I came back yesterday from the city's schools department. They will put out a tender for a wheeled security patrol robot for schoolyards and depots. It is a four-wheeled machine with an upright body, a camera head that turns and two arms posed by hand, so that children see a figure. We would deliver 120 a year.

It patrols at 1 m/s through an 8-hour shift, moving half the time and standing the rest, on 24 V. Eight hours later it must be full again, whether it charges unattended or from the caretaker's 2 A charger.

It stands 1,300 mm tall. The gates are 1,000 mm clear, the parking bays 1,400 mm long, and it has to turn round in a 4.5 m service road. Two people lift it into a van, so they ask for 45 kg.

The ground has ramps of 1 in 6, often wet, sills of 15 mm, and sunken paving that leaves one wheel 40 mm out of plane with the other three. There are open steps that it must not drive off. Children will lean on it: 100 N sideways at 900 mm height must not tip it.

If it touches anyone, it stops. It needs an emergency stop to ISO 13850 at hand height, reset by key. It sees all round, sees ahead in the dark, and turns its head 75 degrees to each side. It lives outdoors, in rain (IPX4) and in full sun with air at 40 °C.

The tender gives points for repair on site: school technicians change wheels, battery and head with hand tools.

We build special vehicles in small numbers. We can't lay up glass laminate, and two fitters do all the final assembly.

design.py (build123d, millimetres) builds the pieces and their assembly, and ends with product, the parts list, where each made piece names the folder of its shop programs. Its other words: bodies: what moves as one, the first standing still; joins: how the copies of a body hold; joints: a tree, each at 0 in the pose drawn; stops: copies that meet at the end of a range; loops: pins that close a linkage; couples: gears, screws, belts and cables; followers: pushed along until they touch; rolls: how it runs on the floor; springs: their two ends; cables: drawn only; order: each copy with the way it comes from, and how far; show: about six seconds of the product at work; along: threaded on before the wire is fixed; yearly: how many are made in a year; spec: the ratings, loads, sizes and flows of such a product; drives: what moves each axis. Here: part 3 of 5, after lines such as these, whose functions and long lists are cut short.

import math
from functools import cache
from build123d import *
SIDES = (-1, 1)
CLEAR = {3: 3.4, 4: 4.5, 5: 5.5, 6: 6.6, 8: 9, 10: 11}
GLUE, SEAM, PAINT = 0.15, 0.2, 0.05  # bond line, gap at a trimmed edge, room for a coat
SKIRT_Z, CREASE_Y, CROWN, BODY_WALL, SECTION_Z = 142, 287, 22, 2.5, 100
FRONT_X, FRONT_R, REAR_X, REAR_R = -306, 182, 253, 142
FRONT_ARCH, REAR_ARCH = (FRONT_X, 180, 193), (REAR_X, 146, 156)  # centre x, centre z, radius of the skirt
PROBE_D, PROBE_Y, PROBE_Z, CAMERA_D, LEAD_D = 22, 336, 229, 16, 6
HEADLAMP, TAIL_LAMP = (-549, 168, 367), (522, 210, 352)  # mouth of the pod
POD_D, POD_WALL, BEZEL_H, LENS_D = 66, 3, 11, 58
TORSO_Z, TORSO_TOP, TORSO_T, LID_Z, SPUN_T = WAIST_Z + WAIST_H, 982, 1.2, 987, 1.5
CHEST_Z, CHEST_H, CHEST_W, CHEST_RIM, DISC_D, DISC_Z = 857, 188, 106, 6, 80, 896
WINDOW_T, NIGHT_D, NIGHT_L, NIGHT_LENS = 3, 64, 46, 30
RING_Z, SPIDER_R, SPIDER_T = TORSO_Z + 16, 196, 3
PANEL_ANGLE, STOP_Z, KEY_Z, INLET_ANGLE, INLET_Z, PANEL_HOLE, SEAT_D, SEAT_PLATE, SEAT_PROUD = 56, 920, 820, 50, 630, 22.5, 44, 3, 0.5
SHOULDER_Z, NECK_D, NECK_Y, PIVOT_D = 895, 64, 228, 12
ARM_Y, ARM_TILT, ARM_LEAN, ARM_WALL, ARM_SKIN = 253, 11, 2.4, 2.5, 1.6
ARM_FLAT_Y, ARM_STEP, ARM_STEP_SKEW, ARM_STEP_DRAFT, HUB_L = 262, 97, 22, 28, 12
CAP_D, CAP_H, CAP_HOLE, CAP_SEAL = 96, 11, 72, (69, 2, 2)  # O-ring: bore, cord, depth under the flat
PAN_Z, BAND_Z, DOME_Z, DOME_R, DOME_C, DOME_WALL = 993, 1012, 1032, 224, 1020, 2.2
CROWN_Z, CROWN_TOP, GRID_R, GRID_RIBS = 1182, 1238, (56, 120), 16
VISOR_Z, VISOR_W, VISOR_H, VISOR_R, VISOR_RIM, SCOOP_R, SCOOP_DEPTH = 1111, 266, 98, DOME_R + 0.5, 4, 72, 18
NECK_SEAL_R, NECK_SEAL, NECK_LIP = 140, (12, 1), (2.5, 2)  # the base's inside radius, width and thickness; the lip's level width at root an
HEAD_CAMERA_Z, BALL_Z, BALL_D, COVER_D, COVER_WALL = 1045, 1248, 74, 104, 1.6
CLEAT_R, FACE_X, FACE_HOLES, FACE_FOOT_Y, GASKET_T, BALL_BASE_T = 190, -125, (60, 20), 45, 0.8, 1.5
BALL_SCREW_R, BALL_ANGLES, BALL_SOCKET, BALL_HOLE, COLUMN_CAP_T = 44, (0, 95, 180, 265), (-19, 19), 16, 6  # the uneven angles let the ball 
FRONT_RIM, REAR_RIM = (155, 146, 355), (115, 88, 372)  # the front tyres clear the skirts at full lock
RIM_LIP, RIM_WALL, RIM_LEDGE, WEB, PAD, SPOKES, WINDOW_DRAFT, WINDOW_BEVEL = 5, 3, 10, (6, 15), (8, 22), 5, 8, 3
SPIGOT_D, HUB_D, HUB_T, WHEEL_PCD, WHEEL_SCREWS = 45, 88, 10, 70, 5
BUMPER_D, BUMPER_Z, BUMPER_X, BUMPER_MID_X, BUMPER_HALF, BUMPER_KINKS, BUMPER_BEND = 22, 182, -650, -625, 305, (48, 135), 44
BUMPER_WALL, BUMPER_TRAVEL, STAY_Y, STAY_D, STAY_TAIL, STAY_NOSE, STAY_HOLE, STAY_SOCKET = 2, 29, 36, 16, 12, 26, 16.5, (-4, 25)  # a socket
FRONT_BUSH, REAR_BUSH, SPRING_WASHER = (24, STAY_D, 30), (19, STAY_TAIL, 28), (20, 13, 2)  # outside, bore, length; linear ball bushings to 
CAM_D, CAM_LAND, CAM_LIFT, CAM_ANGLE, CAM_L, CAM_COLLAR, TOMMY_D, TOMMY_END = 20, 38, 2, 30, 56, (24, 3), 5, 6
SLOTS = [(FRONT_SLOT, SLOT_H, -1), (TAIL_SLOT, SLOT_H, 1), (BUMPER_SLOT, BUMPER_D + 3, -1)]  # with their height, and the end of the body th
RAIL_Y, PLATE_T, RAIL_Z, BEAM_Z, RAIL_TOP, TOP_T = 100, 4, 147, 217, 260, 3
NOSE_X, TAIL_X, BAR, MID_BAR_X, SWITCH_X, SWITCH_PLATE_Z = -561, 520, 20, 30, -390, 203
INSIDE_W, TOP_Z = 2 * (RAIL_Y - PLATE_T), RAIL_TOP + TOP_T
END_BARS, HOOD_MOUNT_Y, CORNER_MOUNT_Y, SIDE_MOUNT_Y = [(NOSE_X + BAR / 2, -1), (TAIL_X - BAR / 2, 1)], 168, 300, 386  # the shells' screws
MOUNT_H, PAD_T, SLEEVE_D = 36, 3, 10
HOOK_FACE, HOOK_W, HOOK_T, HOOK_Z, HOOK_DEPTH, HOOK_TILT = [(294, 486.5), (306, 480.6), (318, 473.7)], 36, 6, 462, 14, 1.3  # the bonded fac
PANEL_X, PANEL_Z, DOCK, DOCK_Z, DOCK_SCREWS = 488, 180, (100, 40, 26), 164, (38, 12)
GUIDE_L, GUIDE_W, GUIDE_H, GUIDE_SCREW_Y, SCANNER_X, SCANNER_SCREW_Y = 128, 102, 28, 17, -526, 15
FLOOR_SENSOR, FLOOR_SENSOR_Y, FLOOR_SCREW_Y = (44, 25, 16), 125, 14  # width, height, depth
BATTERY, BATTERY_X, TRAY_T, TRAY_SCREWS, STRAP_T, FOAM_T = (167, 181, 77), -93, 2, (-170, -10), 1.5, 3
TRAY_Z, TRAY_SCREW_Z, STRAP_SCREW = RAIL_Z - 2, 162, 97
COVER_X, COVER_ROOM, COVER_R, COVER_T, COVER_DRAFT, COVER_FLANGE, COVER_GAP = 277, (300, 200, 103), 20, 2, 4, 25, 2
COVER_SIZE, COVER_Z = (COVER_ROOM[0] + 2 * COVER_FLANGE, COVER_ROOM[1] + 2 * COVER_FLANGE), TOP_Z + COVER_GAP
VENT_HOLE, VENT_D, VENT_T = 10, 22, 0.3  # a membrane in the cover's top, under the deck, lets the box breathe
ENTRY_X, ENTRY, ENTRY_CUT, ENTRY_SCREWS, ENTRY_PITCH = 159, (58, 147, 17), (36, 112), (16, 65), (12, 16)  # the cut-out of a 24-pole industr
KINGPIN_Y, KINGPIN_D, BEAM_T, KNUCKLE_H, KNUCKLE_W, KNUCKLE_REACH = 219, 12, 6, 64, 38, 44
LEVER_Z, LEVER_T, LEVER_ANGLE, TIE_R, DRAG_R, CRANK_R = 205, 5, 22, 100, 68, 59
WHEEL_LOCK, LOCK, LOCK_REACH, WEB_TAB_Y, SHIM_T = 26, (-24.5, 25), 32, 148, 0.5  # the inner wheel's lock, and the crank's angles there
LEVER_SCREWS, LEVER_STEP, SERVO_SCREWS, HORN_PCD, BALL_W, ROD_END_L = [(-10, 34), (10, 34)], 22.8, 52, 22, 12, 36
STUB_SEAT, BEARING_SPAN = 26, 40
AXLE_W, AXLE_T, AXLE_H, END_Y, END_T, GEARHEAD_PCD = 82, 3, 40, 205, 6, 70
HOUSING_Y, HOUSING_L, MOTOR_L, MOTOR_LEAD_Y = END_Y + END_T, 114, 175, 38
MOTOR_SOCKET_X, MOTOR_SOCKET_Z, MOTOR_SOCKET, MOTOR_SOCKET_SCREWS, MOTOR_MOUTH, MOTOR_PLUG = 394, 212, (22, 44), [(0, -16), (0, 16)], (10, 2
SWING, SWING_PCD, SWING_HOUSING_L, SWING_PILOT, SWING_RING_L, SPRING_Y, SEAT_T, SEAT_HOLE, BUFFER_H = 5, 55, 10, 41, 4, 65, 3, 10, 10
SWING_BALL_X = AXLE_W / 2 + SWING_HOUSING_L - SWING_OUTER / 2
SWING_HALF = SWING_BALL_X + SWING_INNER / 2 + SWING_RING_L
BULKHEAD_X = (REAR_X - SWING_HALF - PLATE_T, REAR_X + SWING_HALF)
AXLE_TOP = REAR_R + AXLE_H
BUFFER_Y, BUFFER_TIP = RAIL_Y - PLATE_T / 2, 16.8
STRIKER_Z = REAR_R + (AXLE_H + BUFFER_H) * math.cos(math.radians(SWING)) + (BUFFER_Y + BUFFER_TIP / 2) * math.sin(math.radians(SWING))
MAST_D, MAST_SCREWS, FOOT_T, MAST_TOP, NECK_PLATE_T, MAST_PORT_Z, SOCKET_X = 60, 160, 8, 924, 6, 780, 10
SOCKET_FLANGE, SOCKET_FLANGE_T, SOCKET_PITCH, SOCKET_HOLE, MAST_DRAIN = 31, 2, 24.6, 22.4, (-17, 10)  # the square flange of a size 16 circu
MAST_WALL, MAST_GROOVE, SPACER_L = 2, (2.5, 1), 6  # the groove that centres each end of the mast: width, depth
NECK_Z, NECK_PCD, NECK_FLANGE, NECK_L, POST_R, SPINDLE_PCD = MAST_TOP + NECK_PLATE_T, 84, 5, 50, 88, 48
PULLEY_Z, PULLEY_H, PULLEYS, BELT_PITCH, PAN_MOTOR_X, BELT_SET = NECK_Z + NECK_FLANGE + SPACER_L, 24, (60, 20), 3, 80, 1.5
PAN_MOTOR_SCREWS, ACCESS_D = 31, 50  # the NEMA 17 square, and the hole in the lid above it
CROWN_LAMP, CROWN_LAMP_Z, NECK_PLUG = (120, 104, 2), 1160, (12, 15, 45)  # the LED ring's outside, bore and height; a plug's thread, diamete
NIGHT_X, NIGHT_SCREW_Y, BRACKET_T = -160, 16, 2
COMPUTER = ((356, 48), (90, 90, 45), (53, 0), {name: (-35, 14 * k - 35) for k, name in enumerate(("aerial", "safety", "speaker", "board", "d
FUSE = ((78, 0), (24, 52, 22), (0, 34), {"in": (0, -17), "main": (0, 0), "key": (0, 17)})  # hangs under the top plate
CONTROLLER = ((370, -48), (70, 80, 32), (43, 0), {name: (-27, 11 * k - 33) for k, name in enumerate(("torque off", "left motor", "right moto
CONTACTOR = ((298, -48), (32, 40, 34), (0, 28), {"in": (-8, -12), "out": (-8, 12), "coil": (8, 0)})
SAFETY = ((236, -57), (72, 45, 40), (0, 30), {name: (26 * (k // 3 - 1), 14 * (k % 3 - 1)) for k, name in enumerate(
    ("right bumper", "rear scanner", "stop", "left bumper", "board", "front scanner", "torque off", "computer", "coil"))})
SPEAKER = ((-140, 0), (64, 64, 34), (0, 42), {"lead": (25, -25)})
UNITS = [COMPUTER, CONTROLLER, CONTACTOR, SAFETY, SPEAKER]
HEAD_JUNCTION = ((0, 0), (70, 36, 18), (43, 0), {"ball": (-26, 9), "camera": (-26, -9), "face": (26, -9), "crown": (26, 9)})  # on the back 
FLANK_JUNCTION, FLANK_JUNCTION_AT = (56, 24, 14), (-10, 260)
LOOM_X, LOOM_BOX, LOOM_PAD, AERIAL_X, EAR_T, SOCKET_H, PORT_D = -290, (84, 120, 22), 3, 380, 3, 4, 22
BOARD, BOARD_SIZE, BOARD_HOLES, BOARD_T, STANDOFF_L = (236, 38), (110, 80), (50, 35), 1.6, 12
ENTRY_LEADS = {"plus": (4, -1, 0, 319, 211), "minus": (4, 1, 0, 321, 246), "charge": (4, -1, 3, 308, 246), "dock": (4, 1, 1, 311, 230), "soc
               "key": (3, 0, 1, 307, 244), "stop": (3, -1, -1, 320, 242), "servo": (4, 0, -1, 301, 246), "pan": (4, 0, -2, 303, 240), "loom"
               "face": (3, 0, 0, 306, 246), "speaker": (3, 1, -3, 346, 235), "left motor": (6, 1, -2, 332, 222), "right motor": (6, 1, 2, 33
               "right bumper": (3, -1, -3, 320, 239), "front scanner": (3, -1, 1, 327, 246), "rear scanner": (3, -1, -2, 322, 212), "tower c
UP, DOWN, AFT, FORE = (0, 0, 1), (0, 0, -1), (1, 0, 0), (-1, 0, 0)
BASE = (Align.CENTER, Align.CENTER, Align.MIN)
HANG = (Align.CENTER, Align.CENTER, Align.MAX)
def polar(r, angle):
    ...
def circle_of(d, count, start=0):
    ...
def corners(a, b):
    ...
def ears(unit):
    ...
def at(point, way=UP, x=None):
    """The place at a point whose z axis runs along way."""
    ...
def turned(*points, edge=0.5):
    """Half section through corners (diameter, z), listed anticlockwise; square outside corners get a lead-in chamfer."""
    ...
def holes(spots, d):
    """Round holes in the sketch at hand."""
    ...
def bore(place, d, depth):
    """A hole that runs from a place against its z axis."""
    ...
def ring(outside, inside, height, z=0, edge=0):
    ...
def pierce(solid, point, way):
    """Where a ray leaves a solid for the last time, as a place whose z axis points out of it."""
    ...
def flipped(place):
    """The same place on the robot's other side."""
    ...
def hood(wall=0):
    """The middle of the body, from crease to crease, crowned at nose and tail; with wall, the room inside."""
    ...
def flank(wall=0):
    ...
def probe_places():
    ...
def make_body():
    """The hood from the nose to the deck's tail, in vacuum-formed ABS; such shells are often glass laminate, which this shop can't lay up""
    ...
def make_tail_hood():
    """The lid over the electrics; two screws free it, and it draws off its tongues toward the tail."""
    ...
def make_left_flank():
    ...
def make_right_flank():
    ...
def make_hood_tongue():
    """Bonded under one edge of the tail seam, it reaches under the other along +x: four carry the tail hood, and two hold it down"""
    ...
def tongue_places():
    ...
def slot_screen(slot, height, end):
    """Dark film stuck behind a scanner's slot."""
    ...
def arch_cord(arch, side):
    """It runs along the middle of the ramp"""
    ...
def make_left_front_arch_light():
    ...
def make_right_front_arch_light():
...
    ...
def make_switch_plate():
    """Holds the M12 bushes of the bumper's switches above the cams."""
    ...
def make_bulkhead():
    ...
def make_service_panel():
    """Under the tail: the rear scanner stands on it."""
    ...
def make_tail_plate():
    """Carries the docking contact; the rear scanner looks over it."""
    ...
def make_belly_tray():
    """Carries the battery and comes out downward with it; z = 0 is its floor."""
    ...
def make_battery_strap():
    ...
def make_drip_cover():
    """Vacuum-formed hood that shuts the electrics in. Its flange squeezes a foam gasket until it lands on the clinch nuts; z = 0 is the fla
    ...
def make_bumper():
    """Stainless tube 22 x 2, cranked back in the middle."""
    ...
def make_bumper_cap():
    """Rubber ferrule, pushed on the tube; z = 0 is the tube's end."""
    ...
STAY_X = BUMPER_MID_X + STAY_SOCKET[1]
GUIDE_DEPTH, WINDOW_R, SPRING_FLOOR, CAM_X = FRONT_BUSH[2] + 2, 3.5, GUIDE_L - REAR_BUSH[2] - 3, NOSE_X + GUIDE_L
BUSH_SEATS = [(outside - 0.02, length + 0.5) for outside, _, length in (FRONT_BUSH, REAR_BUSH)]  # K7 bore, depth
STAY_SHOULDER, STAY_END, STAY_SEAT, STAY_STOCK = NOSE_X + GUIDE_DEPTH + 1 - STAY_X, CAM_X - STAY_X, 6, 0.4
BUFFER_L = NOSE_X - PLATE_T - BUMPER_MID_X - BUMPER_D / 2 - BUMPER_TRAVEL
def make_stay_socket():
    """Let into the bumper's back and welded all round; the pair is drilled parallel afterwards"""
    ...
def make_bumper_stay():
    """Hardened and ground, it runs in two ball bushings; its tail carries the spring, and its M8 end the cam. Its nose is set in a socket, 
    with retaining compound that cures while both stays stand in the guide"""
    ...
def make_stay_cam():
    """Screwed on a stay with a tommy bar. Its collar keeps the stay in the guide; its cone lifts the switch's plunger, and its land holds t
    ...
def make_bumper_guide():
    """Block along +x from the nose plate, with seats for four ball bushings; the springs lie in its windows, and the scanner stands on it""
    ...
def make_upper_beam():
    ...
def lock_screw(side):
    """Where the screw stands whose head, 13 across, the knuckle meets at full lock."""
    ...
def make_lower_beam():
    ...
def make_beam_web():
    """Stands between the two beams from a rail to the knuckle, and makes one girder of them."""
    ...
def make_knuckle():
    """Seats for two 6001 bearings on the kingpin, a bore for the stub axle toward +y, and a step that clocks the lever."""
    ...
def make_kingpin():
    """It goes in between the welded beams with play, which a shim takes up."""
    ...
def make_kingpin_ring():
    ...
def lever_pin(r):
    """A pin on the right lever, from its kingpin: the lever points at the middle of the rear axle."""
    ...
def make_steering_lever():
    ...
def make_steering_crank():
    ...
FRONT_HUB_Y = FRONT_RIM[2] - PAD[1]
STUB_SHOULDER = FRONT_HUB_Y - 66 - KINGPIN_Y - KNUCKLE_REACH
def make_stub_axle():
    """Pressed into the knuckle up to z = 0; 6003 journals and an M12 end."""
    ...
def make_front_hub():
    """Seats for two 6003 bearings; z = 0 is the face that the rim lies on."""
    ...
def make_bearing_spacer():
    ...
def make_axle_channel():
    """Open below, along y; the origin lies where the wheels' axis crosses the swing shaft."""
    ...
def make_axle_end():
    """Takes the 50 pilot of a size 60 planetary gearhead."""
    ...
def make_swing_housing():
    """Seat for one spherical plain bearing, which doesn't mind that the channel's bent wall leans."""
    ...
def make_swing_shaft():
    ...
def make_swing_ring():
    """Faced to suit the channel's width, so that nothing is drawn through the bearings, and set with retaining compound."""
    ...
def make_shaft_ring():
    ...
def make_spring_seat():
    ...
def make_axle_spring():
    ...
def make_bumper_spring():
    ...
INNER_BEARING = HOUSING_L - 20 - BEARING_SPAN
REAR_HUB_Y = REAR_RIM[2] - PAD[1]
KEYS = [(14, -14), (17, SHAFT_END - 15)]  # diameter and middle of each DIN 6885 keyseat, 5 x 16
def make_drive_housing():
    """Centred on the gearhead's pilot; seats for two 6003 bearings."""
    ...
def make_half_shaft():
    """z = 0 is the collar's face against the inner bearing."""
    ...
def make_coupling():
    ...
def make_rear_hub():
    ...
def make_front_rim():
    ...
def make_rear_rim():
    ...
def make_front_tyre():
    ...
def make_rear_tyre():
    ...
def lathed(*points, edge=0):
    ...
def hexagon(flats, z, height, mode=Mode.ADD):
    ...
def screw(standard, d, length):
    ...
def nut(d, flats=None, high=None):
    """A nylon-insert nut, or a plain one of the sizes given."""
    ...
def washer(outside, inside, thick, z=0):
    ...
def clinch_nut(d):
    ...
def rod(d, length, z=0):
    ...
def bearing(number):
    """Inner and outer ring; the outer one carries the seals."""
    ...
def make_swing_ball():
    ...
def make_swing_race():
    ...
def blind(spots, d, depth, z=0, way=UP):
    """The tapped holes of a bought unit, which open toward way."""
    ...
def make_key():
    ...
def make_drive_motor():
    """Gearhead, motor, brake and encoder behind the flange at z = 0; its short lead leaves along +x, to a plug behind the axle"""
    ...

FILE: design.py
def make_drive_motor_shaft():
    with BuildPart() as p:
        revolve(turned((0, 0.05), (18, 0.05), (18, 3.95), (13.98, 3.95), (13.98, 34), (0, 34)), Axis.Z)
        add(make_key().moved(Pos(4, 0, 22)))
    return p.part


def make_steering_servo():
    with BuildPart() as p:
        with BuildSketch():
            RectangleRounded(64, 64, 5)
            holes(corners(SERVO_SCREWS / 2, SERVO_SCREWS / 2), CLEAR[4])
        extrude(amount=5)
        revolve(turned((0, -2), (35.8, -2), (35.8, 0), (54, 0), (54, 42), (46, 44), (46, 92), (0, 92), edge=0), Axis.Z)
        with Locations(at((18, 0, 67), AFT)):
            Cylinder(6, 12, align=BASE)
        bore(at((0, 0, -2), DOWN), 12.2, 10)
    return p.part


def make_steering_horn():
    """z = 0 is the face that the crank lies on."""
    with BuildPart() as p:
        revolve(turned((0, -3), (8, -3), (8, 0), (30, 0), (30, 10.5), (12, 10.5), (12, 20.8), (0, 20.8)), Axis.Z)
        blind(circle_of(HORN_PCD, 4, 45), 4, 9, way=DOWN)
    return p.part


def make_rod_end():
    """ISO 12240-4, series K; its shank lies along +z."""
    with BuildPart() as p:
        with BuildSketch(Plane.YZ):
            Circle(12)
            Rectangle(12, 21, align=(Align.CENTER, Align.MIN))
        extrude(amount=4.5, both=True)
        add(rod(12.5, 14, 20))
        hexagon(13, ROD_END_L - 5, 5)
        Sphere(8.03, mode=Mode.SUBTRACT)
        blind([(0, 0)], 8, 15.5, ROD_END_L)
    return p.part


def make_rod_end_ball():
    with BuildPart() as p:
        Sphere(8)
        Box(20, 20, BALL_W, mode=Mode.INTERSECT)
        Hole(4.05)
    return p.part


def make_pan_motor():
    """NEMA 17 stepper behind a planetary gearhead, whose face is z = 0"""
    with BuildPart() as p:
        with BuildSketch():
            RectangleRounded(42, 42, 4)
        extrude(amount=-84)
        Cylinder(11, 2, align=BASE)
        add(rod(12, 8, -90))
        bore(Pos(0, 0, 2), 8.2, 6)
        blind(corners(PAN_MOTOR_SCREWS / 2, PAN_MOTOR_SCREWS / 2), 3, 8)
    return p.part


def pulley(teeth, bore_d, hub):
    """HTD 3M for a belt 9 wide, with a set screw along +x; the teeth are drawn as their tip circle"""
    tip = teeth * BELT_PITCH / math.pi - 0.76
    with BuildPart() as p:
        revolve(turned((bore_d, 0), (hub, 0), (hub, 10), (tip + 6, 10), (tip + 6, 11.5), (tip, 11.5), (tip, 22.5), (tip + 6, 22.5), (tip + 6, PULLEY_H), (bore_d, PULLEY_H)), Axis.Z)
        bore(at((hub / 2, 0, 5), AFT), 4, hub / 2)
    return p.part


def make_pan_belt():
    with BuildPart() as p:
        with BuildSketch():
            for grow, mode in ((1.5, Mode.ADD), (0, Mode.SUBTRACT)):
                big, small = (teeth * BELT_PITCH / math.pi / 2 - 0.38 + grow for teeth in PULLEYS)
                angle = math.degrees(math.acos((big - small) / PAN_MOTOR_X))
                a, b = Vector(polar(big, angle)), Vector(polar(small, angle)) + Vector(PAN_MOTOR_X, 0)
                c, d = Vector(b.X, -b.Y), Vector(a.X, -a.Y)
                add(Face(Wire([Edge.make_three_point_arc(a, (-big, 0), d), Edge.make_line(d, c), Edge.make_three_point_arc(c, (PAN_MOTOR_X + small, 0), b), Edge.make_line(b, a)])), mode=mode)
        extrude(amount=9, dir=UP)
    return p.part


def make_circlip():
    with BuildPart() as p:
        with BuildSketch():
            with Locations((-0.6, 0)):
                Circle(14.4)
            with Locations((13.5, 0)):
                RectangleRounded(6, 11, 2)
                Rectangle(12, 2, mode=Mode.SUBTRACT)
            Circle(11.95, mode=Mode.SUBTRACT)
        extrude(amount=1.2)
    return p.part


def make_unit(unit):
    """A cased unit on a flange with two ears, its sockets on the far face"""
    _, (length, width, height), (dx, dy), sockets = unit
    with BuildPart() as p:
        with BuildSketch():
            SlotCenterPoint((0, 0), (dx, dy), 14)
            holes([(s * dx, s * dy) for s in SIDES], CLEAR[4])
        extrude(amount=EAR_T)
        with BuildSketch():
            RectangleRounded(length, width, 3)
        extrude(amount=height)
        with Locations(*[(x, y, height) for x, y in sockets.values()]):
            Box(10, 10, SOCKET_H, align=BASE)
        if unit is SPEAKER:
            bore(Pos(0, 0, height), 50, 4)
    return p.part


@cache
def loom_place():
    """The back of the loom box, under the hood ahead of the hatch; its z axis points away from the shell, and its front faces the hatch."""
    shell = pierce(hood(BODY_WALL), (LOOM_X, 0, 300), UP)
    return at(shell.position, -shell.z_axis.direction, FORE) * Pos(0, 0, LOOM_PAD)


def make_loom_box():
    """Its sockets lie along both sides and the front."""
    length, width, height = LOOM_BOX
    with BuildPart() as p:
        with BuildSketch():
            RectangleRounded(length, width, 3)
        extrude(amount=height)
        with Locations((0, 0, height / 2)):
            Box(length - 10, width + 2 * SOCKET_H, 9)
            Box(length / 2 + SOCKET_H, width - 10, 9, align=(Align.MAX, Align.CENTER, Align.CENTER))
    return p.part


def make_loom_pad():
    with BuildPart() as p:
        Box(LOOM_BOX[0] - 24, LOOM_BOX[1] - 10, 2 * LOOM_PAD, align=HANG)
        add(hood(BODY_WALL + 0.04).moved(loom_place().inverse()), mode=Mode.INTERSECT)
    return p.part


@cache
def flank_junction_place(side):
    shell = pierce(flank(BODY_WALL), (FLANK_JUNCTION_AT[0], 0, FLANK_JUNCTION_AT[1]), (0, 1, 0))
    place = at(shell.position, -shell.z_axis.direction) * Pos(0, 0, SEAM)
    return place if side > 0 else flipped(place)


def make_flank_junction():
    """Its five sockets lie in its far face."""
    with BuildPart() as p:
        with BuildSketch():
            RectangleRounded(*FLANK_JUNCTION[:2], 5)
        extrude(amount=FLANK_JUNCTION[2])
    return p.part


PLUG_THREAD, JUNCTION_H = 8, HEAD_JUNCTION[1][2] + SOCKET_H


def round_plug(thread, d, length):
    """A straight keyed plug whose nut screws on a socket; z = 0 is the nut's face, and the cable leaves along +z."""
    return lathed((thread, 0), (d, 0), (d, 14), (d - 1, 14), (d - 1, length - 12), (9, length), (0, length), (0, PLUG_THREAD), (thread, PLUG_THREAD))


def make_head_junction():
    with BuildPart() as p:
        add(make_unit(HEAD_JUNCTION))
        Cylinder(NECK_PLUG[0] / 2, JUNCTION_H + PLUG_THREAD, align=BASE)
    return p.part


def motor_mouth(level):
    """On a motor socket's front: the seat of the plug (level -1), or the gland of the lead from the controller (1)."""
    return at((-MOTOR_SOCKET[0] / 2 - SOCKET_H, 0, level * MOTOR_MOUTH[0]), FORE)


def make_motor_socket():
    """Its mouth faces -x; it is tapped from both sides, to stand on either rail."""
    length, height = MOTOR_SOCKET
    with BuildPart() as p:
        with BuildSketch(Plane.XZ):
            RectangleRounded(length, height, 4)
        extrude(amount=MOTOR_MOUTH[1], both=True)
        with Locations(motor_mouth(-1) * Pos(0, 0, -SOCKET_H)):
            Cylinder(MOTOR_PLUG[0] / 2, SOCKET_H + PLUG_THREAD, align=BASE)
        with Locations(motor_mouth(1)):
            Cylinder(6, SOCKET_H, align=HANG)
        for s in SIDES:
            for x, z in MOTOR_SOCKET_SCREWS:
                bore(at((x, s * MOTOR_MOUTH[1], z), (0, s, 0)), 4, 10)
    return p.part


def make_floor_sensor():
    """z = 0 is its back, and its y is up. Its window lies in the bevel of its lower edge and looks out under the skirt; its socket is on top"""
    width, height, depth = FLOOR_SENSOR
    top, low = BAR / 2, BAR / 2 - height
    with BuildPart() as p:
        with BuildSketch(Plane.YZ):
            Polygon((low, 0), (top, 0), (top, depth), (low + 7, depth), (low, depth - 4), align=None)
        extrude(amount=width / 2, both=True)
        with Locations(at((0, top, depth / 2), (0, 1, 0))):
            Cylinder(4, SOCKET_H, align=BASE)
        blind([(s * FLOOR_SCREW_Y, 0) for s in SIDES], 4, 12, way=DOWN)
    return p.part


def make_cover_gasket():
    length, width, _ = COVER_ROOM
    with BuildPart() as p:
        with BuildSketch():
            for out, mode in ((13, Mode.ADD), (5, Mode.SUBTRACT)):
                RectangleRounded(length + 2 * out, width + 2 * out, COVER_R + out, mode=mode)
        extrude(amount=COVER_GAP)
    return p.part


def entry_spot(name):
    _, column, row, *_ = ENTRY_LEADS[name]
    return column * ENTRY_PITCH[0], row * ENTRY_PITCH[1]


def make_cable_entry():
    """Split frame whose slit seals close round leads that have their plugs on; each seal grips its lead."""
    with BuildPart() as p:
        with BuildSketch():
            RectangleRounded(*ENTRY[:2], 5)
            holes(corners(*ENTRY_SCREWS), CLEAR[4])
            for name, (d, *_) in ENTRY_LEADS.items():
                holes([entry_spot(name)], d)
        extrude(amount=ENTRY[2])
    return p.part


def make_dock_contact():
    """Two poles and a pilot that face the floor, for the sprung tongue of a charging dock; z = 0 is its back, and its y is up."""
    with BuildPart() as p:
        with BuildSketch():
            RectangleRounded(*DOCK[:2], 3)
            holes([(s * DOCK_SCREWS[0], DOCK_SCREWS[1]) for s in SIDES], CLEAR[4])
        extrude(amount=DOCK[2])
        with Locations(*[(k * 32, -DOCK[1] / 2, DOCK[2] / 2) for k in (-1, 0, 1)]):
            Box(24, 2, 20)
        with Locations(at((DOCK[0] / 2, DOCK_SCREWS[1], DOCK[2] / 2), AFT)):
            Cylinder(5, 2 * SOCKET_H)
    return p.part


BATTERY_POSTS = [(60, -70), (60, -42), (60, 70)]  # plus, minus, charging port


def make_battery():
    with BuildPart() as p:
        with BuildSketch():
            RectangleRounded(*BATTERY[:2], 5)
        extrude(amount=BATTERY[2])
        with Locations(*[(x, y, BATTERY[2]) for x, y in BATTERY_POSTS]):
            Box(14, 12, 10, align=BASE)
    return p.part


def make_battery_pad():
    with BuildPart() as p:
        Box(BATTERY[0] - 20, 40, FOAM_T, align=BASE)
    return p.part


def make_side_pad():
    with BuildPart() as p:
        Box(110, 22, INSIDE_W / 2 - BATTERY[1] / 2, align=BASE)
    return p.part


def grommet(d, wall):
    """For a hole of diameter d in a wall that stands on z = 0."""
    return lathed((d - 4, -1.5), (d + 2, -1.5), (d + 2, 0), (d, 0), (d, wall), (d + 2, wall), (d + 2, wall + 1.5), (d - 4, wall + 1.5))


def make_scanner():
    with BuildPart() as p:
        revolve(turned((0, 0), (60, 0), (60, 32), (52, 32), (48, 48), (0, 50)), Axis.Z)
        with Locations(*[Rot(0, 0, turn) * at((26, 0, 26), AFT) for turn in (-90, 0, 90)]):  # its lead, and a floor sensor's on each side
            Cylinder(5, 9, align=BASE)
        blind([(0, s * SCANNER_SCREW_Y) for s in SIDES], 4, 11, way=DOWN)
    return p.part


PLUNGER, SWITCH_BUSH, SWITCH_L, SWITCH_NUT = 9, 22, 46, 2.5  # from the plunger's tip: where bush and case begin, where the case ends; thickness of a nut


def make_bumper_switch():
    """Limit switch with a panel-mount plunger, whose tip is z = 0; two nuts set it down on the cam"""
    with BuildPart() as p:
        with Locations((0, 0, SWITCH_BUSH)):
            Box(49, 17.5, SWITCH_L - SWITCH_BUSH, align=BASE)
        add(ring(12, 7.1, SWITCH_BUSH - PLUNGER, PLUNGER))
    return p.part


def make_switch_plunger():
    """Its roller is drawn as a round tip"""
    with BuildPart() as p:
        with BuildSketch(Plane.XZ):
            with BuildLine():
                tip = CenterArc((0, 3.5), 3.5, -90, 90)
                Polyline(tip @ 1, (3.5, SWITCH_BUSH - 5.5), (0, SWITCH_BUSH - 5.5), tip @ 0)
            make_face()
        revolve(axis=Axis.Z)
    return p.part


SOCKET_D, SOCKET_L, ELBOW_Z, ELBOW_L, ELBOW_TURN = 27, 21, -49, 54, 28


def make_tower_socket():
    """M27 receptacle on a square flange, with its key toward the tail; z = 0 is the underside of the mast's foot."""
    with BuildPart() as p:
        revolve(turned((0, -SOCKET_L), (SOCKET_D, -SOCKET_L), (SOCKET_D, 0), (22, 0), (22, FOOT_T), (0, FOOT_T), edge=0), Axis.Z)
        with BuildSketch():
            RectangleRounded(SOCKET_FLANGE, SOCKET_FLANGE, 3)
            holes(corners(SOCKET_PITCH / 2, SOCKET_PITCH / 2), 3.2)
        extrude(amount=-SOCKET_FLANGE_T)
    return p.part


def make_tower_plug():
    """Angled M27 plug; its cables leave along +x."""
    with BuildPart() as p:
        revolve(turned((0, ELBOW_Z - 13), (26, ELBOW_Z - 13), (26, -31), (32, -31), (32, -11), (SOCKET_D, -11), (SOCKET_D, -SOCKET_L), (0, -SOCKET_L)), Axis.Z)
        with Locations(at((0, 0, ELBOW_Z), AFT)):
            Cylinder(11, ELBOW_L, align=BASE)
    return p.part

def make_neck_seal():
    """Stuck on the torso's lid. Its long thin lip leans outward and wipes the neck ring lightly, which presses it down by 2"""
    (width, base), (root, tip), gap = NECK_SEAL, NECK_LIP, PAN_Z - LID_Z
    with BuildPart() as p:
        with BuildSketch(Plane.XZ):
            with Locations((NECK_SEAL_R, 0)):
                Polygon((0, 0), (width, 0), (width, base), (root, base), (width, gap), (width - tip, gap), (0, base), align=None)
        revolve(axis=Axis.Z)
    return p.part


def make_crown_seal():
    """Lip that is stuck inside the dome's rim; the crown presses it in by 0.5"""
    with BuildPart() as p:
        add(ball(DOME_R - DOME_WALL))
        add(ball(DOME_R - DOME_WALL - 2), mode=Mode.SUBTRACT)
        split(bisect_by=Plane.XY.offset(CROWN_Z - 8 - DOME_C))
        split(bisect_by=Plane.XY.offset(CROWN_Z + 5 - DOME_C), keep=Keep.BOTTOM)
    return p.part


PANEL_DEPTH = 38


def panel_part(*head):
    """A fitting for a 22 mm panel hole; z = 0 is the panel's face."""
    return lathed((0, -PANEL_DEPTH), (20, -PANEL_DEPTH), (20, -16), (22, -16), (22, 0), *head)


def make_camera():
    return lathed((0, -16), (CAMERA_D - 0.2, -16), (CAMERA_D - 0.2, 0), (CAMERA_D + 3, 0), (CAMERA_D + 2, 1.5), (10, 1.5), (9, 0.7), (0, 1.4))


def make_probe():
    return lathed((0, -16), (PROBE_D - 0.2, -16), (PROBE_D - 0.2, 0), (PROBE_D + 3, 0), (PROBE_D + 1, 1.2), (16, 1.2), (16, 0.6), (0, 0.6))


def make_night_camera():
    with BuildPart() as p:
        with BuildSketch():
            RectangleRounded(44, 44, 4)
        extrude(amount=36)
        add(rod(NIGHT_D - 6, 10, 30))  # ring of infrared lamps
        add(rod(NIGHT_LENS, 12, NIGHT_L - 12))
        blind([(s * NIGHT_SCREW_Y, 0) for s in SIDES], 3, 8, way=DOWN)
    return p.part


def make_ball_camera():
    """Its base carries the cover, and four screws under that clamp base and crown on the column."""
    base = CROWN_TOP + GASKET_T - BALL_Z
    with BuildPart() as p:
        Sphere(BALL_D / 2)
        split(bisect_by=Plane.XY.offset(base))
        with BuildSketch(Plane.XY.offset(base)):
            Circle(COVER_D / 2 + 0.6)
            holes(BALL_SCREWS, CLEAR[4])
        extrude(amount=BALL_BASE_T)
        with Locations((*BALL_SOCKET, base)):
            Cylinder(6, 12, align=HANG)
    return p.part


def make_camera_gasket():
    with BuildPart() as p:
        with BuildSketch():
            Circle(BALL_SCREW_R + 7)
            Circle(BALL_SCREW_R - 7, mode=Mode.SUBTRACT)
            holes(BALL_SCREWS, CLEAR[4])
        extrude(amount=GASKET_T)
    return p.part


# ---------------------------------------------------------------- Places

def across(side, x, y, z, up=AFT):
    """A place on one side of the robot whose z axis points outward."""
    return at((x, side * y, z), (0, side, 0), up)


def cross_plate(x):
    return at((x, 0, 0), AFT)


def side_plate(side, x):
    """A cross plate that is drawn for the right side, with its middle at x."""
    return at((x - side * PLATE_T / 2, 0, 0), (side, 0, 0), (0, side, 0))


def front(side, y):
    return across(side, FRONT_X, y, FRONT_R, UP)


def rear(side, y):
    return across(side, REAR_X, y, REAR_R, UP)


def swing(side, x):
    return at((REAR_X + side * x, 0, REAR_R), (side, 0, 0), DOWN)


def kingpin(side, z):
    return Pos(FRONT_X, side * KINGPIN_Y, z) * Rot(0, 0, 90 - 90 * side)


def shoulder(side, y):
    return across(side, 0, y, SHOULDER_Z)


def arm_place(side):
    return across(side, 0, ARM_Y, SHOULDER_Z, (-side, 0, 0)) * Rot(0, 0, side * ARM_TILT) * Rot(ARM_LEAN, 0, 0)


def lever_point(side, r, z):
    x, y = lever_pin(r)
    return Vector(FRONT_X + x, side * (KINGPIN_Y + y), z)


def spread(place, spots):
    return [place * Pos(x, y) for x, y in spots]


TIE_Z, DRAG_Z = LEVER_Z - BALL_W / 2, LEVER_Z + LEVER_T + BALL_W / 2
LINKS = [(lever_point(-1, TIE_R, TIE_Z), lever_point(1, TIE_R, TIE_Z), 320), (lever_point(-1, DRAG_R, DRAG_Z), Vector(FRONT_X + CRANK_R, 0, DRAG_Z), 150)]  # ends, rod
ROD_ENDS = [at(p, q - p, UP) for a, b, _ in LINKS for p, q in ((a, b), (b, a))]
RODS = [at((a + b) / 2, b - a, UP) * Pos(0, 0, length / 2) for a, b, length in LINKS]
BALLS = [at(p, DOWN if p.Z < LEVER_Z else UP) for a, b, _ in LINKS for p in (a, b)]
SERVO_Z, STUB_Y, SHAFT_Y = BEAM_Z + BEAM_T, KINGPIN_Y + KNUCKLE_REACH, HOUSING_Y + INNER_BEARING
FRONT_BEARINGS = [STUB_Y + STUB_SHOULDER + k * (BEARING_SPAN + 10) for k in range(2)]
REAR_BEARINGS = [SHAFT_Y + k * (BEARING_SPAN + 10) for k in range(2)]
KINGPIN_BEARINGS = [FRONT_R - KNUCKLE_H / 2, FRONT_R + KNUCKLE_H / 2 - 8]
NECK_BEARINGS = [PAN_Z + SPINDLE_CLIP, NECK_Z + NECK_FLANGE - 7]
HUB_NUTS = [place for s in SIDES for place in (front(s, FRONT_BEARINGS[1] + 10), rear(s, REAR_HUB_Y + 6))]
POSTS, CLEATS = circle_of(2 * POST_R, 4, 45), [Rot(0, 0, 45 + 90 * k) * Pos(CLEAT_R, 0, CLEAT_Z) for k in range(4)]
PAN_STOP_SEATS = [*[(Pos(x, y, LID_Z), SPUN_T) for x, y in PAN_STOPS], (at((*PAN_DOG, PAN_Z), DOWN), SPUN_T + PLATE_T)]  # each with the thickness that it clamps
HEAD, NIGHT, DOCK_PLACE = Pos(0, 0, DOME_C), at((NIGHT_X, 0, DISC_Z), FORE), at((TAIL_X + PLATE_T, 0, DOCK_Z), AFT)
FACE = at((FACE_X + SPUN_T - STANDOFF_L, 0, VISOR_Z), FORE, (0, -1, 0))
SCANNERS = [Pos(SCANNER_X, 0, BUMPER_Z + GUIDE_H / 2), Pos(PANEL_X, 0, PANEL_Z + PLATE_T) * Rot(0, 0, 180)]
SWITCHES = [Pos(SWITCH_X, s * STAY_Y, BUMPER_Z + CAM_D / 2 - CAM_LIFT) for s in SIDES]
COVER_TOP, DOCK_NUTS = COVER_Z + COVER_ROOM[2] + COVER_T, [(s * DOCK_SCREWS[0], DOCK_SCREWS[1]) for s in SIDES]
STUDS, PAN_SCREWS = corners(MAST_SCREWS / 2, MAST_SCREWS / 2), spread(Pos(PAN_MOTOR_X, 0, NECK_Z), corners(PAN_MOTOR_SCREWS / 2, PAN_MOTOR_SCREWS / 2))
TOWER_PLUG = Pos(SOCKET_X, 0, TOP_Z) * Rot(0, 0, ELBOW_TURN)
JUNCTION = at((FACE_X + SPUN_T, 0, VISOR_Z), AFT)
NECK_PLUG_PLACE = JUNCTION * Pos(0, 0, JUNCTION_H)
MOTOR_SOCKETS = [Pos(MOTOR_SOCKET_X, s * (INSIDE_W / 2 - MOTOR_MOUTH[1]), MOTOR_SOCKET_Z) for s in SIDES]
FLOOR_SENSORS = [at((x + end * BAR / 2, s * FLOOR_SENSOR_Y, RAIL_Z + BAR / 2), (end, 0, 0), (0, end, 0)) for x, end in END_BARS for s in SIDES]
SPRING_X = STAY_X + STAY_SHOULDER + SPRING_WASHER[2]
UNIT_EARS = [Pos(x, y, TOP_Z) for unit in UNITS for x, y in ears(unit)] + [at((x, y, RAIL_TOP), DOWN) for x, y in ears(FUSE)]
PANEL = [on_torso(KEY_Z), on_torso(STOP_Z), deck_holes()[3][0], flipped(on_torso(STOP_Z))]
LAMPS = [lamp_place(lamp, s) for lamp in (HEADLAMP, TAIL_LAMP) for s in SIDES]
FRICTION_Y, CAP_Y = NECK_Y + 2.5 + HUB_L, ARM_FLAT_Y + CAP_H - 2


if __name__ == "__main__":
    rail, end_bar, bulkhead, mount, bezel, lens = make_rail(), make_end_bar(), make_bulkhead(), make_end_mount(), make_lamp_bezel(), make_lamp_lens()
    knuckle, pin, pin_ring, lever, stub, front_hub = make_knuckle(), make_kingpin(), make_kingpin_ring(), make_steering_lever(), make_stub_axle(), make_front_hub()
    axle_end, swing_housing, seat, axle_spring, drive_housing = make_axle_end(), make_swing_housing(), make_spring_seat(), make_axle_spring(), make_drive_housing()
    motor, motor_shaft, coupling, half_shaft, key, rear_hub = make_drive_motor(), make_drive_motor_shaft(), make_coupling(), make_half_shaft(), make_key(), make_rear_hub()
    front_rim, rear_rim, front_tyre, rear_tyre, sleeve = make_front_rim(), make_rear_rim(), make_front_tyre(), make_rear_tyre(), make_bearing_spacer()
    rod_end, rod_ball, bumper_stay, ferrule, cam = make_rod_end(), make_rod_end_ball(), make_bumper_stay(), make_bumper_cap(), make_stay_cam()
    bumper_spring, post, neck, glow, cap, cleat = make_bumper_spring(), make_torso_post(), make_shoulder_neck(), make_shoulder_ring(), make_shoulder_cap(), make_dome_cleat()
    side_mount, side_pad, camera, probe, buffer = make_side_mount(), make_side_pad(), make_camera(), make_probe(), lathed((0, -BUFFER_H), (BUFFER_TIP, -BUFFER_H), (20, 0), (0, 0))
    striker, doubler, mount_sleeve, switch, plunger = make_striker(), make_shoulder_doubler(), make_mount_sleeve(), make_bumper_switch(), make_switch_plunger()
    brace, web, swing_ball, swing_race, scanner, switch_seat = make_mid_brace(), make_beam_web(), make_swing_ball(), make_swing_race(), make_scanner(), make_switch_seat()
    hood_block, hook, tongue, stay_socket = make_hood_block(), make_flank_hook(), make_hood_tongue(), make_stay_socket()
    floor_sensor, motor_socket, motor_plug, flank_junction = make_floor_sensor(), make_motor_socket(), round_plug(*MOTOR_PLUG), make_flank_junction()

    assembly = Compound(children=[
        *[at((0, y, 0), (0, -1, 0)) * rail for y in (PLATE_T - RAIL_Y, RAIL_Y)],  # Rail
        *[across(-s, x, PLATE_T - RAIL_Y, TRAY_SCREW_Z) * clinch_nut(5) for s in SIDES for x in TRAY_SCREWS],  # Tray nut
        *[Pos(REAR_X, s * BUFFER_Y, STRIKER_Z) * striker for s in SIDES],  # Striker
        *[Pos(x, 0, RAIL_Z + BAR / 2) * end_bar for x, _ in END_BARS],  # End bar
        Pos(MID_BAR_X, 0, RAIL_Z + BAR / 2) * make_mid_bar(),  # Mid bar-1
        *[side_plate(s, MID_BAR_X) * brace for s in SIDES],  # Mid brace
        cross_plate(NOSE_X - PLATE_T) * make_nose_plate(),  # Nose plate-1
        Pos(SWITCH_X, 0, SWITCH_PLATE_Z) * make_switch_plate(),  # Switch plate-1
        *[cross_plate(x) * bulkhead for x in BULKHEAD_X],  # Bulkhead
        cross_plate(TAIL_X) * make_tail_plate(),  # Tail plate-1
        Pos(PANEL_X, 0, PANEL_Z) * make_service_panel(),  # Service panel-1
        Pos(0, 0, RAIL_TOP) * make_top_plate(),  # Top plate-1
        Pos(FRONT_X, 0, BEAM_Z) * make_upper_beam(),  # Upper beam-1
        Pos(FRONT_X, 0, RAIL_Z - BEAM_T) * make_lower_beam(),  # Lower beam-1
        *[side_plate(s, FRONT_X) * web for s in SIDES],  # Beam web

        *[kingpin(s, RAIL_Z) * pin for s in SIDES],  # Kingpin
        *[kingpin(s, RAIL_Z) * pin_ring for s in SIDES],  # Kingpin ring
        *[kingpin(s, BEAM_Z - SHIM_T) * washer(14, 8, SHIM_T) for s in SIDES],  # Kingpin shim
        *[at((FRONT_X, s * KINGPIN_Y, z), way) * screw("ISO4762", 8, 20) for z, way in ((SERVO_Z, UP), (RAIL_Z - BEAM_T, DOWN)) for s in SIDES],  # Kingpin screw
        *[Pos(FRONT_X, 0, RAIL_Z) * Pos(*lock_screw(s)) * screw("ISO4762", 8, 20) for s in SIDES],  # Lock screw
        *[place * Rot(180, 0, 0) * nut(8) for place in spread(Pos(FRONT_X, 0, RAIL_Z - BEAM_T), [lock_screw(s) for s in SIDES])],  # Lock nut
        *[kingpin(s, z) * bearing(6001)[0] for s in SIDES for z in KINGPIN_BEARINGS],  # Kingpin bearing inner
        *[kingpin(s, z) * bearing(6001)[1] for s in SIDES for z in KINGPIN_BEARINGS],  # Kingpin bearing outer
        *[kingpin(s, FRONT_R) * knuckle for s in SIDES],  # Knuckle
        *[at((FRONT_X, s * KINGPIN_Y, LEVER_Z + LEVER_T * (s < 0)), (0, 0, s)) * lever for s in SIDES],  # Steering lever
        *[place * screw("ISO4762", 5, 14) for s in SIDES for place in spread(kingpin(s, LEVER_Z + LEVER_T), LEVER_SCREWS)],  # Lever screw
        *[front(s, STUB_Y) * stub for s in SIDES],  # Stub axle
        *[front(s, y) * bearing(6003)[0] for s in SIDES for y in FRONT_BEARINGS],  # Front bearing inner
        *[front(s, y) * bearing(6003)[1] for s in SIDES for y in FRONT_BEARINGS],  # Front bearing outer
        *[place * sleeve for s in SIDES for place in (front(s, FRONT_BEARINGS[0] + 10), rear(s, SHAFT_Y + 10))],  # Bearing spacer
        *[front(s, FRONT_HUB_Y) * front_hub for s in SIDES],  # Front hub
        *[place * washer(24, 13, 2.5) for place in HUB_NUTS],  # Hub washer
        *[place * Pos(0, 0, 2.5) * nut(12) for place in HUB_NUTS],  # Hub nut
        *[front(s, FRONT_RIM[2]) * front_rim for s in SIDES],  # Front rim
        *[front(s, FRONT_RIM[2]) * front_tyre for s in SIDES],  # Front tyre
        *[place * screw("ISO4762", 6, 25) for s in SIDES for place in spread(front(s, FRONT_RIM[2] - PAD[0]), circle_of(WHEEL_PCD, WHEEL_SCREWS))],  # Front wheel screw
        Pos(FRONT_X, 0, SERVO_Z) * make_steering_servo(),  # Steering servo-1
        Pos(FRONT_X, 0, LEVER_Z + LEVER_T) * make_steering_horn(),  # Steering horn-1
        *[place * screw("ISO4762", 4, 12) for place in spread(Pos(FRONT_X, 0, SERVO_Z + 5), corners(SERVO_SCREWS / 2, SERVO_SCREWS / 2))],  # Servo screw
        Pos(FRONT_X, 0, LEVER_Z) * make_steering_crank(),  # Steering crank-1
        *[place * screw("ISO4762", 4, 12) for place in spread(at((FRONT_X, 0, LEVER_Z), DOWN), circle_of(HORN_PCD, 4, 45))],  # Crank screw
        RODS[0] * rod(8, LINKS[0][2], -LINKS[0][2]),  # Tie rod-1
        RODS[1] * rod(8, LINKS[1][2], -LINKS[1][2]),  # Drag link-1
        *[place * rod_end for place in ROD_ENDS],  # Rod end
        *[place * Pos(0, 0, ROD_END_L) * nut(8, 13, 4) for place in ROD_ENDS],  # Rod nut
        *[place * rod_ball for place in BALLS],  # Rod end ball
        *[place * Pos(0, 0, BALL_W / 2) * screw("ISO4762", 8, 30) for place in BALLS],  # Link bolt
        *[place * Pos(0, 0, -BALL_W / 2 - LEVER_T) * Rot(180, 0, 0) * nut(8) for place in BALLS],  # Link nut

        Pos(REAR_X, 0, REAR_R) * make_axle_channel(),  # Axle channel-1
        *[across(s, REAR_X, END_Y, REAR_R) * axle_end for s in SIDES],  # Axle end
        *[swing(s, AXLE_W / 2) * swing_housing for s in SIDES],  # Swing housing
        *[place * screw("ISO4762", 5, 16) for s in SIDES for place in spread(swing(s, AXLE_W / 2 + 5), circle_of(SWING_PCD, 3))],  # Swing housing screw
        *[place * Rot(180, 0, 0) * nut(5) for s in SIDES for place in spread(swing(s, AXLE_W / 2 - AXLE_T), circle_of(SWING_PCD, 3))],  # Swing housing nut
        *[swing(s, SWING_BALL_X) * swing_ball for s in SIDES],  # Swing bearing inner
        *[swing(s, SWING_BALL_X) * swing_race for s in SIDES],  # Swing bearing outer
        swing(1, -SWING_HALF) * make_swing_shaft(),  # Swing shaft-1
        swing(-1, SWING_HALF - SWING_RING_L) * make_swing_ring(),  # Swing ring-1
        *[swing(s, SWING_HALF + PLATE_T) * screw("ISO4762", 10, 25) for s in SIDES],  # Swing screw
        *[at((REAR_X, s * SPRING_Y, z), way) * seat for z, way in ((AXLE_TOP, UP), (RAIL_TOP, DOWN)) for s in SIDES],  # Spring seat
        *[Pos(REAR_X, s * SPRING_Y, AXLE_TOP + SEAT_T) * axle_spring for s in SIDES],  # Axle spring
        *[at((REAR_X, s * BUFFER_Y, AXLE_TOP), DOWN) * buffer for s in SIDES],  # Buffer
        *[rear(s, END_Y) * motor for s in SIDES],  # Drive motor
        *[rear(s, END_Y) * motor_shaft for s in SIDES],  # Drive motor shaft
        *[rear(s, HOUSING_Y) * drive_housing for s in SIDES],  # Drive housing
        *[place * screw("ISO4762", 5, 25) for s in SIDES for place in spread(rear(s, HOUSING_Y + 8), circle_of(GEARHEAD_PCD, 4, 45))],  # Drive screw
        *[rear(s, END_Y + 9.2) * coupling for s in SIDES],  # Coupling
        *[rear(s, SHAFT_Y) * half_shaft for s in SIDES],  # Half shaft
        *[rear(s, SHAFT_Y + z) * Pos(d / 2 - 3, 0, 0) * key for s in SIDES for d, z in KEYS],  # Key
        *[rear(s, y) * bearing(6003)[0] for s in SIDES for y in REAR_BEARINGS],  # Rear bearing inner
        *[rear(s, y) * bearing(6003)[1] for s in SIDES for y in REAR_BEARINGS],  # Rear bearing outer
        *[rear(s, REAR_HUB_Y) * rear_hub for s in SIDES],  # Rear hub
        *[rear(s, REAR_RIM[2]) * rear_rim for s in SIDES],  # Rear rim
        *[rear(s, REAR_RIM[2]) * rear_tyre for s in SIDES],  # Rear tyre
        *[place * screw("ISO4762", 6, 25) for s in SIDES for place in spread(rear(s, REAR_RIM[2] - PAD[0]), circle_of(WHEEL_PCD, WHEEL_SCREWS))],  # Rear wheel screw

        Pos(BUMPER_MID_X, 0, BUMPER_Z) * make_bumper(),  # Bumper-1
        *[across(s, BUMPER_X, BUMPER_HALF, BUMPER_Z) * ferrule for s in SIDES],  # Bumper cap
        *[at((BUMPER_MID_X + STAY_SOCKET[0], s * STAY_Y, BUMPER_Z), AFT) * stay_socket for s in SIDES],  # Stay socket
        *[at((STAY_X, s * STAY_Y, BUMPER_Z), AFT) * bumper_stay for s in SIDES],  # Bumper stay
        *[at((NOSE_X + BUSH_SEATS[0][1], s * STAY_Y, BUMPER_Z), FORE) * washer(*FRONT_BUSH) for s in SIDES],  # Front ball bushing
        *[at((CAM_X - BUSH_SEATS[1][1], s * STAY_Y, BUMPER_Z), AFT) * washer(*REAR_BUSH) for s in SIDES],  # Rear ball bushing
        *[at((SPRING_X, s * STAY_Y, BUMPER_Z), FORE) * washer(*SPRING_WASHER) for s in SIDES],  # Stay washer
        *[at((SPRING_X, s * STAY_Y, BUMPER_Z), AFT) * bumper_spring for s in SIDES],  # Bumper spring
        *[at((CAM_X, s * STAY_Y, BUMPER_Z), AFT) * cam for s in SIDES],  # Stay cam
        Pos(NOSE_X, 0, BUMPER_Z) * make_bumper_guide(),  # Bumper guide-1
        *[at((NOSE_X - PLATE_T, s * GUIDE_SCREW_Y, BUMPER_Z), FORE) * screw("ISO4762", 6, 20) for s in SIDES],  # Guide screw
        at((NOSE_X - PLATE_T, 0, BUMPER_Z), FORE) * lathed((0, -18), (6, -18), (6, 0), (20, 0), (20, BUFFER_L), (0, BUFFER_L), edge=0.6),  # Bumper buffer-1
        *[place * switch for place in SWITCHES],  # Bumper switch
        *[place * plunger for place in SWITCHES],  # Switch plunger
        *[Pos(SWITCH_X, s * STAY_Y, z) * nut(12, 14, SWITCH_NUT) for z in (SWITCH_PLATE_Z + PLATE_T, SWITCH_PLATE_Z - SWITCH_NUT) for s in SIDES],  # Switch nut
        *[place * scanner for place in SCANNERS],  # Laser scanner
        *[at((SCANNER_X, s * SCANNER_SCREW_Y, BUMPER_Z - GUIDE_H / 2), DOWN) * screw("ISO4762", 4, 35) for s in SIDES],  # Scanner screw
        *[at((PANEL_X, s * SCANNER_SCREW_Y, PANEL_Z), DOWN) * screw("ISO4762", 4, 12) for s in SIDES],  # Rear scanner screw
        *[place * floor_sensor for place in FLOOR_SENSORS],  # Floor sensor
        *[place * at((s * FLOOR_SCREW_Y, 0, -BAR), DOWN) * screw("ISO4762", 4, 30) for place in FLOOR_SENSORS for s in SIDES],  # Floor sensor screw
        *[place * motor_socket for place in MOTOR_SOCKETS],  # Motor socket
        *[across(s, MOTOR_SOCKET_X + x, RAIL_Y, MOTOR_SOCKET_Z + z) * screw("ISO4762", 4, 12) for s in SIDES for x, z in MOTOR_SOCKET_SCREWS],  # Motor socket screw
        *[place * motor_mouth(-1) * motor_plug for place in MOTOR_SOCKETS],  # Motor plug
        DOCK_PLACE * make_dock_contact(),  # Dock contact-1
        *[place * screw("ISO4762", 4, 35) for place in spread(DOCK_PLACE * Pos(0, 0, DOCK[2]), DOCK_NUTS)],  # Dock screw
        *[place * Rot(180, 0, 0) * clinch_nut(4) for place in spread(DOCK_PLACE * Pos(0, 0, -PLATE_T), DOCK_NUTS)],  # Dock nut

        Pos(BATTERY_X, 0, TRAY_Z) * make_belly_tray(),  # Belly tray-1
        *[across(s, x, RAIL_Y + TRAY_T, TRAY_SCREW_Z) * screw("ISO7380", 5, 10) for s in SIDES for x in TRAY_SCREWS],  # Tray screw
        Pos(BATTERY_X, 0, TRAY_Z) * make_battery(),  # Battery-1
        Pos(BATTERY_X, 0, TRAY_Z + BATTERY[2]) * make_battery_pad(),  # Battery pad-1
        *[across(s, BATTERY_X, BATTERY[1] / 2, TRAY_SCREW_Z) * side_pad for s in SIDES],  # Side pad
        Pos(BATTERY_X, 0, TRAY_Z) * make_battery_strap(),  # Battery strap-1
        *[at((BATTERY_X + s * STRAP_SCREW, 0, TRAY_Z - TRAY_T), DOWN) * screw("ISO7380", 4, 10) for s in SIDES],  # Strap screw
        *[Pos(BATTERY_X + s * STRAP_SCREW, 0, TRAY_Z + STRAP_T) * nut(4) for s in SIDES],  # Strap nut
        Pos(*COMPUTER[0], TOP_Z) * make_unit(COMPUTER),  # Computer-1
        at((*FUSE[0], RAIL_TOP), DOWN) * make_unit(FUSE),  # Main fuse-1
        Pos(*CONTROLLER[0], TOP_Z) * make_unit(CONTROLLER),  # Motor controller-1
        Pos(*CONTACTOR[0], TOP_Z) * make_unit(CONTACTOR),  # Contactor-1
        Pos(*SAFETY[0], TOP_Z) * make_unit(SAFETY),  # Safety controller-1
        Pos(*SPEAKER[0], TOP_Z) * make_unit(SPEAKER),  # Speaker-1
        *[place * Pos(0, 0, EAR_T) * screw("ISO7380", 4, 10) for place in UNIT_EARS],  # Unit screw
        *[place * Pos(0, 0, -TOP_T) * Rot(180, 0, 0) * clinch_nut(4) for place in UNIT_EARS],  # Unit nut
        Pos(ENTRY_X, 0, TOP_Z) * make_cable_entry(),  # Cable entry-1
        *[Pos(x, y, TOP_Z + ENTRY[2]) * screw("ISO4762", 4, 25) for x, y in ENTRY_NUTS],  # Entry screw
        *[at((x, y, RAIL_TOP), DOWN) * clinch_nut(4) for x, y in ENTRY_NUTS],  # Entry nut
        *[Pos(REAR_X, s * MOTOR_LEAD_Y, AXLE_TOP - AXLE_T) * grommet(PORT_D, AXLE_T) for s in SIDES],  # Motor grommet
        *[Pos(x, y, RAIL_TOP) * washer(4.2, 3, STANDOFF_L) for x, y in BOARD_SCREWS],  # Board standoff
        BOARD_PLACE * make_power_board(),  # Power board-1
        *[Pos(x, y, RAIL_TOP + STANDOFF_L + BOARD_T) * screw("ISO7380", 3, 8) for x, y in BOARD_SCREWS],  # Board screw
        *[Pos(x, y, TOP_Z) * clinch_nut(4) for x, y in COVER_NUTS],  # Cover nut
        Pos(COVER_X, 0, TOP_Z) * make_cover_gasket(),  # Cover gasket-1
        Pos(COVER_X, 0, COVER_Z) * make_drip_cover(),  # Drip cover-1
        *[Pos(x, y, COVER_Z + COVER_T) * screw("ISO7380", 4, 8) for x, y in COVER_NUTS],  # Cover screw
        Pos(AERIAL_X, 0, COVER_TOP + GLUE) * lathed((0, -6), (9.6, -6), (9.6, 0), (50, 0), (48, 10), (36, 15), (0, 16)),  # Aerial-1
        Pos(COVER_X, 0, COVER_TOP + GLUE) * lathed((0, 0), (VENT_D, 0), (VENT_D, VENT_T), (0, VENT_T)),  # Box vent-1

        Pos(0, 0, TOP_Z) * make_mast_foot(),  # Mast foot-1

        *[Pos(x, y, MAST_Z) * screw("ISO4762", 8, 25) for x, y in STUDS],  # Mast screw
        *[at((x, y, RAIL_TOP), DOWN) * washer(16, 8.4, 1.6) for x, y in STUDS],  # Mast washer
        *[at((x, y, RAIL_TOP - 1.6), DOWN) * nut(8) for x, y in STUDS],  # Mast nut
        Pos(SOCKET_X, 0, TOP_Z) * make_tower_socket(),  # Tower socket-1
        *[at((x, y, TOP_Z - SOCKET_FLANGE_T), DOWN) * screw("ISO7380", 3, 8) for x, y in SOCKET_SCREWS],  # Flange screw
        TOWER_PLUG * make_tower_plug(),  # Tower plug-1
        Pos(0, 0, MAST_START) * make_mast(),  # Mast-1
        Pos(0, 0, RING_Z - SPIDER_T) * make_torso_spider(),  # Torso spider-1
        at((MAST_D / 2 - 4.2, 0, MAST_PORT_Z), AFT) * grommet(PORT_D, 4.2),  # Mast grommet-1
        Pos(0, 0, MAST_TOP) * make_neck_plate(),  # Neck plate-1
        Pos(0, 0, NECK_Z) * make_neck_housing(),  # Neck housing-1
        *[place * screw("ISO4762", 4, 12) for place in spread(Pos(0, 0, NECK_Z + NECK_FLANGE), circle_of(NECK_PCD, 4, 45))],  # Neck screw
        *[Pos(0, 0, z) * bearing(6805)[0] for z in NECK_BEARINGS],  # Neck bearing inner
        *[Pos(0, 0, z) * bearing(6805)[1] for z in NECK_BEARINGS],  # Neck bearing outer
        Pos(0, 0, PAN_Z) * make_neck_spindle(),  # Neck spindle-1
        Pos(0, 0, NECK_BEARINGS[0] - 1.2) * make_circlip(),  # Circlip-1
        Pos(0, 0, PULLEY_Z - SPACER_L) * make_shaft_ring(),  # Shaft ring-1
        Pos(0, 0, PULLEY_Z) * Rot(0, 0, 90) * pulley(PULLEYS[0], 25.02, 40),  # Head pulley-1
        at((0, 20.5, PULLEY_Z + 5), (0, 1, 0)) * rod(4, 8, -8),  # Head set screw-1
        Pos(PAN_MOTOR_X, 0, MAST_TOP) * make_pan_motor(),  # Pan motor-1
        Pos(PAN_MOTOR_X, 0, MAST_TOP) * rod(7.98, 42, -3.8),  # Pan motor shaft-1
        *[place * washer(9, 3.2, 0.8) for place in PAN_SCREWS],  # Pan motor washer
        *[place * Pos(0, 0, 0.8) * screw("ISO4762", 3, 12) for place in PAN_SCREWS],  # Pan motor screw
        Pos(PAN_MOTOR_X, 0, PULLEY_Z) * pulley(PULLEYS[1], 8, 18),  # Motor pulley-1
        at((PAN_MOTOR_X + 9, 0, PULLEY_Z + 5), AFT) * rod(4, 5, -5),  # Motor set screw-1
        Pos(0, 0, PULLEY_Z + 12.5) * make_pan_belt(),  # Pan belt-1
        *[Pos(x, y, NECK_Z) * post for x, y in POSTS],  # Torso post
        *[at((x, y, MAST_TOP - BRACKET_T * (x < 0)), DOWN) * screw("ISO4762", 5, 16) for x, y in POSTS],  # Post screw
        Pos(0, 0, MAST_TOP) * make_camera_bracket(),  # Camera bracket-1
        NIGHT * make_night_camera(),  # Night camera-1
        *[at((NIGHT_X + BRACKET_T, s * NIGHT_SCREW_Y, DISC_Z), AFT) * screw("ISO7380", 3, 8) for s in SIDES],  # Camera screw

        Location() * make_body(),  # Body-1
        Location() * make_tail_hood(),  # Tail hood-1
        Location() * make_left_flank(),  # Left flank-1
        Location() * make_right_flank(),  # Right flank-1
        *[place * tongue for place in tongue_places()],  # Hood tongue
        *[pillar_place(s) * hood_block for s in SIDES],  # Hood block
        *[Pos(MID_BAR_X, s * HOOK_FACE[1][0], HOOK_Z) * Rot(0, HOOK_TILT, 0) * Rot(0, 0, 90 * s) * hook for s in SIDES],  # Flank hook
        *[flank_junction_place(s) * flank_junction for s in SIDES],  # Flank junction
        Location() * slot_screen(*SLOTS[0]),  # Scanner window-1
        Location() * slot_screen(*SLOTS[1]),  # Tail window-1
        loom_place() * make_loom_pad(),  # Loom pad-1
        loom_place() * make_loom_box(),  # Loom box-1
        Location() * make_left_deck_block(),  # Left deck block-1
        Location() * make_right_deck_block(),  # Right deck block-1
        *[place * mount for place in mount_places()[:4]],  # End mount
        *[place * make_front_corner_mount() for place in mount_places()[4:6]],  # Front corner mount
        *[place * make_rear_corner_mount() for place in mount_places()[6:8]],  # Rear corner mount
        *[place * side_mount for place in mount_places()[8:]],  # Side mount
        *[place * Rot(180, 0, 0) * washer(7, 6, 12, -12) for place in mount_places() + [pillar_place(s) for s in SIDES]],  # Mount insert
        *[place * washer(24, SLEEVE_D, PAD_T, -PAD_T) for place in mount_places()],  # Mount pad
        *[place * Pos(0, 0, -PAD_T - BAR) * mount_sleeve for place in mount_places()],  # Mount sleeve
        *[place * Pos(0, 0, -PAD_T - BAR - 2) * washer(22, 6.6, 2) for place in mount_places()],  # Mount washer
        *[place * Pos(0, 0, -PAD_T - BAR - 2) * Rot(180, 0, 0) * screw("ISO4762", 6, 35) for place in mount_places()],  # Mount screw
        *[pillar_place(s) * Pos(0, 0, -PLATE_T - 2) * washer(22, 6.6, 2) for s in SIDES],  # Pillar washer
        *[pillar_place(s) * at((0, 0, -PLATE_T - 2), DOWN) * screw("ISO4762", 6, 16) for s in SIDES],  # Pillar screw
        Location() * make_left_front_arch_light(),  # Left front arch light-1
        Location() * make_right_front_arch_light(),  # Right front arch light-1
        Location() * make_left_rear_arch_light(),  # Left rear arch light-1
        Location() * make_right_rear_arch_light(),  # Right rear arch light-1
        Location() * arch_cord(FRONT_ARCH, -1),  # Left front arch LED-1
        Location() * arch_cord(FRONT_ARCH, 1),  # Right front arch LED-1
        Location() * arch_cord(REAR_ARCH, -1),  # Left rear arch LED-1
        Location() * arch_cord(REAR_ARCH, 1),  # Right rear arch LED-1
        LAMPS[0] * make_left_headlamp_pod(),  # Left headlamp pod-1
        LAMPS[1] * make_right_headlamp_pod(),  # Right headlamp pod-1
        LAMPS[2] * make_left_tail_lamp_pod(),  # Left tail lamp pod-1
        LAMPS[3] * make_right_tail_lamp_pod(),  # Right tail lamp pod-1
        *[place * bezel for place in LAMPS],  # Lamp bezel
        *[place * Pos(0, 0, 1) * lathed((0, -3), (7, -3), (7, 0), (44, 0), (44, 1.6), (20, 1.6), (18, 3), (0, 3)) for place in LAMPS],  # Lamp LED
        *[place * Pos(0, 0, BEZEL_H - 3) * lens for place in LAMPS],  # Lamp lens
        *[place * probe for place in probe_places()],  # Ultrasonic probe
